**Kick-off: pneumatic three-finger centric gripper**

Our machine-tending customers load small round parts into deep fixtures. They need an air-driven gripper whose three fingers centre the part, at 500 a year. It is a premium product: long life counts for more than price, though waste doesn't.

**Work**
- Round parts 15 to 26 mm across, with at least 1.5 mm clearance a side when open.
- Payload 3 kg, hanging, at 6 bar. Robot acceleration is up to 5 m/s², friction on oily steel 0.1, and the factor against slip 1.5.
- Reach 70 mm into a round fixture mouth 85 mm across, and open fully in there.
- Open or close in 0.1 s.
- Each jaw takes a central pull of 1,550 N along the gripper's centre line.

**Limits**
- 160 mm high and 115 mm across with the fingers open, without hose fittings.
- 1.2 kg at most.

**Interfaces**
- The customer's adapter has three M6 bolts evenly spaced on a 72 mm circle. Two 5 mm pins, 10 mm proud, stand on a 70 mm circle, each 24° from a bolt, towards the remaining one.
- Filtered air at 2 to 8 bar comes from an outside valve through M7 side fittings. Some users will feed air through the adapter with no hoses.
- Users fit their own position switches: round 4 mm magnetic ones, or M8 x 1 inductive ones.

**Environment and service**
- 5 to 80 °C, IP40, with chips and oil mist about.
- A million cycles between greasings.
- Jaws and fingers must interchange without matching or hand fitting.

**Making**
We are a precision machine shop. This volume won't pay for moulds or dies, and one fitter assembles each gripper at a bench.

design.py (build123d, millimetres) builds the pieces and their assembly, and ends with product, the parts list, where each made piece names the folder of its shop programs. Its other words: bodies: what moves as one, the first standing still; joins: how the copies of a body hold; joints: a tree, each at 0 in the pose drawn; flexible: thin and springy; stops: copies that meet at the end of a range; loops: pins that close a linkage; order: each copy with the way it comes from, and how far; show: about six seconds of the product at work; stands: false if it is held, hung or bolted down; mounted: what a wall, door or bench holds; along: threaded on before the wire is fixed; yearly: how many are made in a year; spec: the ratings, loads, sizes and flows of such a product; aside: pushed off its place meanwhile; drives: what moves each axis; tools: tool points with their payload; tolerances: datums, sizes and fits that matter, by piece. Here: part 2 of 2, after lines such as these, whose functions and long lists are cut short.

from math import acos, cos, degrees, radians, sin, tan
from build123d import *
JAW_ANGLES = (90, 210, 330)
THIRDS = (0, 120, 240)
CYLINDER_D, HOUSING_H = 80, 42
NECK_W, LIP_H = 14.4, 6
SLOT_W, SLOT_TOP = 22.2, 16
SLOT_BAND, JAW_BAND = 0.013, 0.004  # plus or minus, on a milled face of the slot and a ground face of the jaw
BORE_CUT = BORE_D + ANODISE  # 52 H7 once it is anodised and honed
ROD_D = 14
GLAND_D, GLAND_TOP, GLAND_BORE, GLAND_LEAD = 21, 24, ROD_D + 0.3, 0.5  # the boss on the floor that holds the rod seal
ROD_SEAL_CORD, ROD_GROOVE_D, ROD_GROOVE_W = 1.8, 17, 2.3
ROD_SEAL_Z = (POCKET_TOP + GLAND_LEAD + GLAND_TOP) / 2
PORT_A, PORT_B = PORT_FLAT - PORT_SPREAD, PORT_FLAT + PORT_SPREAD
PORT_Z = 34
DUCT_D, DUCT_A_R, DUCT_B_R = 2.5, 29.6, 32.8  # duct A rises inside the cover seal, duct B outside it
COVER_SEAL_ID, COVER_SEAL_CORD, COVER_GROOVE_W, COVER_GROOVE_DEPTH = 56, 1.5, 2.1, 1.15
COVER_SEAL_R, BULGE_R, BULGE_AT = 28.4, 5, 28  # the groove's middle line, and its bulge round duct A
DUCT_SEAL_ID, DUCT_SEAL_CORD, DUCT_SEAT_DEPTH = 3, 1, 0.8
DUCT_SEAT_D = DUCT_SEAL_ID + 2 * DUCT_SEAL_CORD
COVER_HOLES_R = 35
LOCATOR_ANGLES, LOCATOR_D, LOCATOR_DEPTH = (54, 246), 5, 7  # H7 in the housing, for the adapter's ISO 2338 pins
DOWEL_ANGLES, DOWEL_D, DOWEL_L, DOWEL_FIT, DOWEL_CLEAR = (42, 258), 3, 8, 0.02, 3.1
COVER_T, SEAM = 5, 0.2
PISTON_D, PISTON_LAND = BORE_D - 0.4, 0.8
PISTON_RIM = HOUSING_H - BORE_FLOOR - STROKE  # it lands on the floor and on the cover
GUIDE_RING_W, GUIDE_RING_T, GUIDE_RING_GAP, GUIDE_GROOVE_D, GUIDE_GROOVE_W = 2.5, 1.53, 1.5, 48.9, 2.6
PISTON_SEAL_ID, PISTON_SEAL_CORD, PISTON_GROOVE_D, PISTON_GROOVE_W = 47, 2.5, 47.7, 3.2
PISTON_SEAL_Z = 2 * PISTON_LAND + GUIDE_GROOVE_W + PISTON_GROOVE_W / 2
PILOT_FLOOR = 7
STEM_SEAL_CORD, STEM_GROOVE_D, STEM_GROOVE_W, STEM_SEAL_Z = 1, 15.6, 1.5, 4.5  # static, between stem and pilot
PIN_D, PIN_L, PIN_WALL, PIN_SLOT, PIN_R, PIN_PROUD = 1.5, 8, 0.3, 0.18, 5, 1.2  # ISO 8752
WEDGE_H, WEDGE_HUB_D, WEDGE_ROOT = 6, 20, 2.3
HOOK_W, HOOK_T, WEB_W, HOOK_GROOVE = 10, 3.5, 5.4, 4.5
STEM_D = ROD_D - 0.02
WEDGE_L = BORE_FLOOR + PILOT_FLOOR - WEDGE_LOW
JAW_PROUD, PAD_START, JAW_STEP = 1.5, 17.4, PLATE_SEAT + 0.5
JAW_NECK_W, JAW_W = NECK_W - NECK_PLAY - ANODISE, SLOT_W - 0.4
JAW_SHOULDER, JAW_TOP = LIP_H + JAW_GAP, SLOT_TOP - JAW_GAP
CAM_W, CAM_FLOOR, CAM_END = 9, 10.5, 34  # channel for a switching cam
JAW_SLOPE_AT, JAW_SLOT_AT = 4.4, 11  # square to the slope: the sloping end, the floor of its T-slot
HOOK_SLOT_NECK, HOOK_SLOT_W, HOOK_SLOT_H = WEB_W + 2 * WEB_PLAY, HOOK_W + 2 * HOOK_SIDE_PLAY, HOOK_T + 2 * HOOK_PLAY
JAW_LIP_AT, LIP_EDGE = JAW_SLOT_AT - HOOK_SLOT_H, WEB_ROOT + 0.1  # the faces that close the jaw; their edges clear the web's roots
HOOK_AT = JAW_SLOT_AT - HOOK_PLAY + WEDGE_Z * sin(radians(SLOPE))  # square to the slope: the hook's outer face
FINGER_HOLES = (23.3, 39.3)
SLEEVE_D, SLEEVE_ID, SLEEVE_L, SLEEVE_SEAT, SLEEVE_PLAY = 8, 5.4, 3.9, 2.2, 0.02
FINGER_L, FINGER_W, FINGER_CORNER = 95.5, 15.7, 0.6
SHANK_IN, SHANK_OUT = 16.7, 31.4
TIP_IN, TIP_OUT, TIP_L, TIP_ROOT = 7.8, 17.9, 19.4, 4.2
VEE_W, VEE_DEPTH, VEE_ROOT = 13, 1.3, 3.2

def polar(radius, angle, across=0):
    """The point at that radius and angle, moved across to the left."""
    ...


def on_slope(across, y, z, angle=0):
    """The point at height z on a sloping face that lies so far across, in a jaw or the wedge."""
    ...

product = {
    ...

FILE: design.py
    # Sizes hold before coating. Any jaw goes into any slot, and any finger onto any jaw.
    "tolerances": {
        "Housing": {"general": "ISO 2768-fH",  # gauged from the lips, on which the jaws seat; one cutter finishes them and the roofs
                    "datums": [[*polar(SHANK_OUT, JAW_ANGLES[0], SLOT_W / 2 - 1), LIP_H], [BORE_CUT / 2, 0, PORT_Z]],
                    "features": [{"at": [BORE_CUT / 2, 0, PORT_Z], "size": "H7", "ra": 0.4},
                                 {"at": [GLAND_BORE / 2, 0, GLAND_TOP - 0.4], "size": "H9", "position": 0.05},
                                 {"at": [ROD_GROOVE_D / 2, 0, ROD_SEAL_Z], "size": "H9", "ra": 0.8},
                                 {"at": [COVER_HOLES_R, 0, HOUSING_H], "place": 0.02},
                                 {"at": [COVER_SEAL_R, 0, HOUSING_H - COVER_GROOVE_DEPTH], "place": 0.03},
                                 {"at": [*polar(DUCT_B_R, PORT_B, DUCT_SEAT_D / 2 - 0.5), HOUSING_H - DUCT_SEAT_DEPTH], "place": 0.03},
                                 *[{"at": [*polar(COVER_HOLES_R, a), HOUSING_H - 2], "size": "H7", "position": 0.02} for a in LOCATOR_ANGLES],
                                 *[{"at": [*polar(COVER_HOLES_R, a), HOUSING_H - 2], "position": 0.04} for a in DOWEL_ANGLES],
                                 *[{"at": [*polar(SHANK_OUT, a, SLOT_W / 2 - 1), SLOT_TOP], "place": SLOT_BAND} for a in JAW_ANGLES],
                                 *[{"at": [*polar(SHANK_OUT, a, side * NECK_W / 2), LIP_H / 2], "place": SLOT_BAND} for a in JAW_ANGLES for side in (-1, 1)]]},
        "Rear cover": {"general": "ISO 2768-fH", "datums": [[COVER_HOLES_R, 0, 0]],
                       "features": [{"at": [*polar(COVER_HOLES_R, a), COVER_T / 2], "position": 0.05} for a in DOWEL_ANGLES]},
        "Piston": {"general": "ISO 2768-fH", "datums": [[-PIN_R, 0, PILOT_FLOOR], [ROD_D / 2, 0, PILOT_FLOOR - 1]],
                   "features": [{"at": [ROD_D / 2, 0, PILOT_FLOOR - 1], "size": "H7"},
                                {"at": [STEM_GROOVE_D / 2, 0, STEM_SEAL_Z], "size": "H9"},
                                {"at": [PISTON_D / 2, 0, PISTON_RIM - PISTON_LAND], "size": "h9"},
                                {"at": [GUIDE_GROOVE_D / 2, 0, PISTON_LAND + GUIDE_GROOVE_W / 2], "size": "h8", "position": 0.05},
                                {"at": [PISTON_GROOVE_D / 2, 0, PISTON_SEAL_Z], "size": "h9"}]},
        "Wedge hook": {"general": "ISO 2768-fH", "datums": [[-PIN_R, 0, WEDGE_L], [STEM_D / 2, 0, WEDGE_L / 2]],
                       "features": [{"at": [STEM_D / 2, 0, WEDGE_L / 2], "size": "h6", "ra": 0.4},
                                    *[{"at": on_slope(HOOK_AT, 0, WEDGE_H / 3, a), "place": 0.01} for a in THIRDS],
                                    *[{"at": on_slope(HOOK_AT - HOOK_T, side * (HOOK_W / 2 - 1), WEDGE_H / 2, a), "place": 0.005} for a in THIRDS for side in (-1, 1)],
                                    *[{"at": on_slope(HOOK_AT - HOOK_T - 1.5, side * WEB_W / 2, WEDGE_H / 2, a), "place": 0.005} for a in THIRDS for side in (-1, 1)]]},
        "Base jaw": {"general": "ISO 2768-fH",
                     "datums": [[SHANK_OUT, JAW_W / 2 - 2, JAW_SHOULDER], [SHANK_OUT, JAW_NECK_W / 2, LIP_H / 2], on_slope(JAW_LIP_AT, HOOK_W / 2 - 1, CAM_FLOOR)],
                     "features": [{"at": [SHANK_OUT, JAW_W / 2 - 2, JAW_TOP], "place": JAW_BAND},
                                  {"at": [SHANK_OUT, 0, -JAW_PROUD], "place": 0.01},
                                  *[{"at": [SHANK_OUT, side * JAW_NECK_W / 2, LIP_H / 2], "place": JAW_BAND} for side in (-1, 1)],
                                  *[{"at": on_slope(JAW_LIP_AT - 1.5, side * HOOK_SLOT_NECK / 2, CAM_FLOOR), "place": 0.005} for side in (-1, 1)],
                                  *[{"at": on_slope(JAW_LIP_AT, side * (HOOK_W / 2 - 1), CAM_FLOOR), "place": 0.015} for side in (-1, 1)],
                                  {"at": on_slope(JAW_SLOT_AT, 0, CAM_FLOOR), "place": 0.03},
                                  *[{"at": [x, SLEEVE_D / 2, 1 - JAW_PROUD], "size": "H7", "position": 0.02} for x in FINGER_HOLES]]},
        "Finger": {"general": "ISO 2768-fH", "datums": [[SHANK_OUT, 0, 0], *[[x, SLEEVE_D / 2, -1] for x in FINGER_HOLES]],
                   "features": [*[{"at": [x, SLEEVE_D / 2, -1], "size": "H7", "position": 0.02} for x in FINGER_HOLES],
                                *[{"at": [TIP_IN + VEE_DEPTH / 2, side * VEE_W / 4, TIP_L / 2 - FINGER_L], "place": 0.03} for side in (-1, 1)]]},
        "Centring sleeve": {"general": "ISO 2768-fH", "datums": [[SLEEVE_ID / 2 + 0.5, 0, 0]],
                            "features": [{"at": [(SLEEVE_D - SLEEVE_PLAY) / 2, 0, SLEEVE_L / 2], "size": "h7"}]},
    },
}
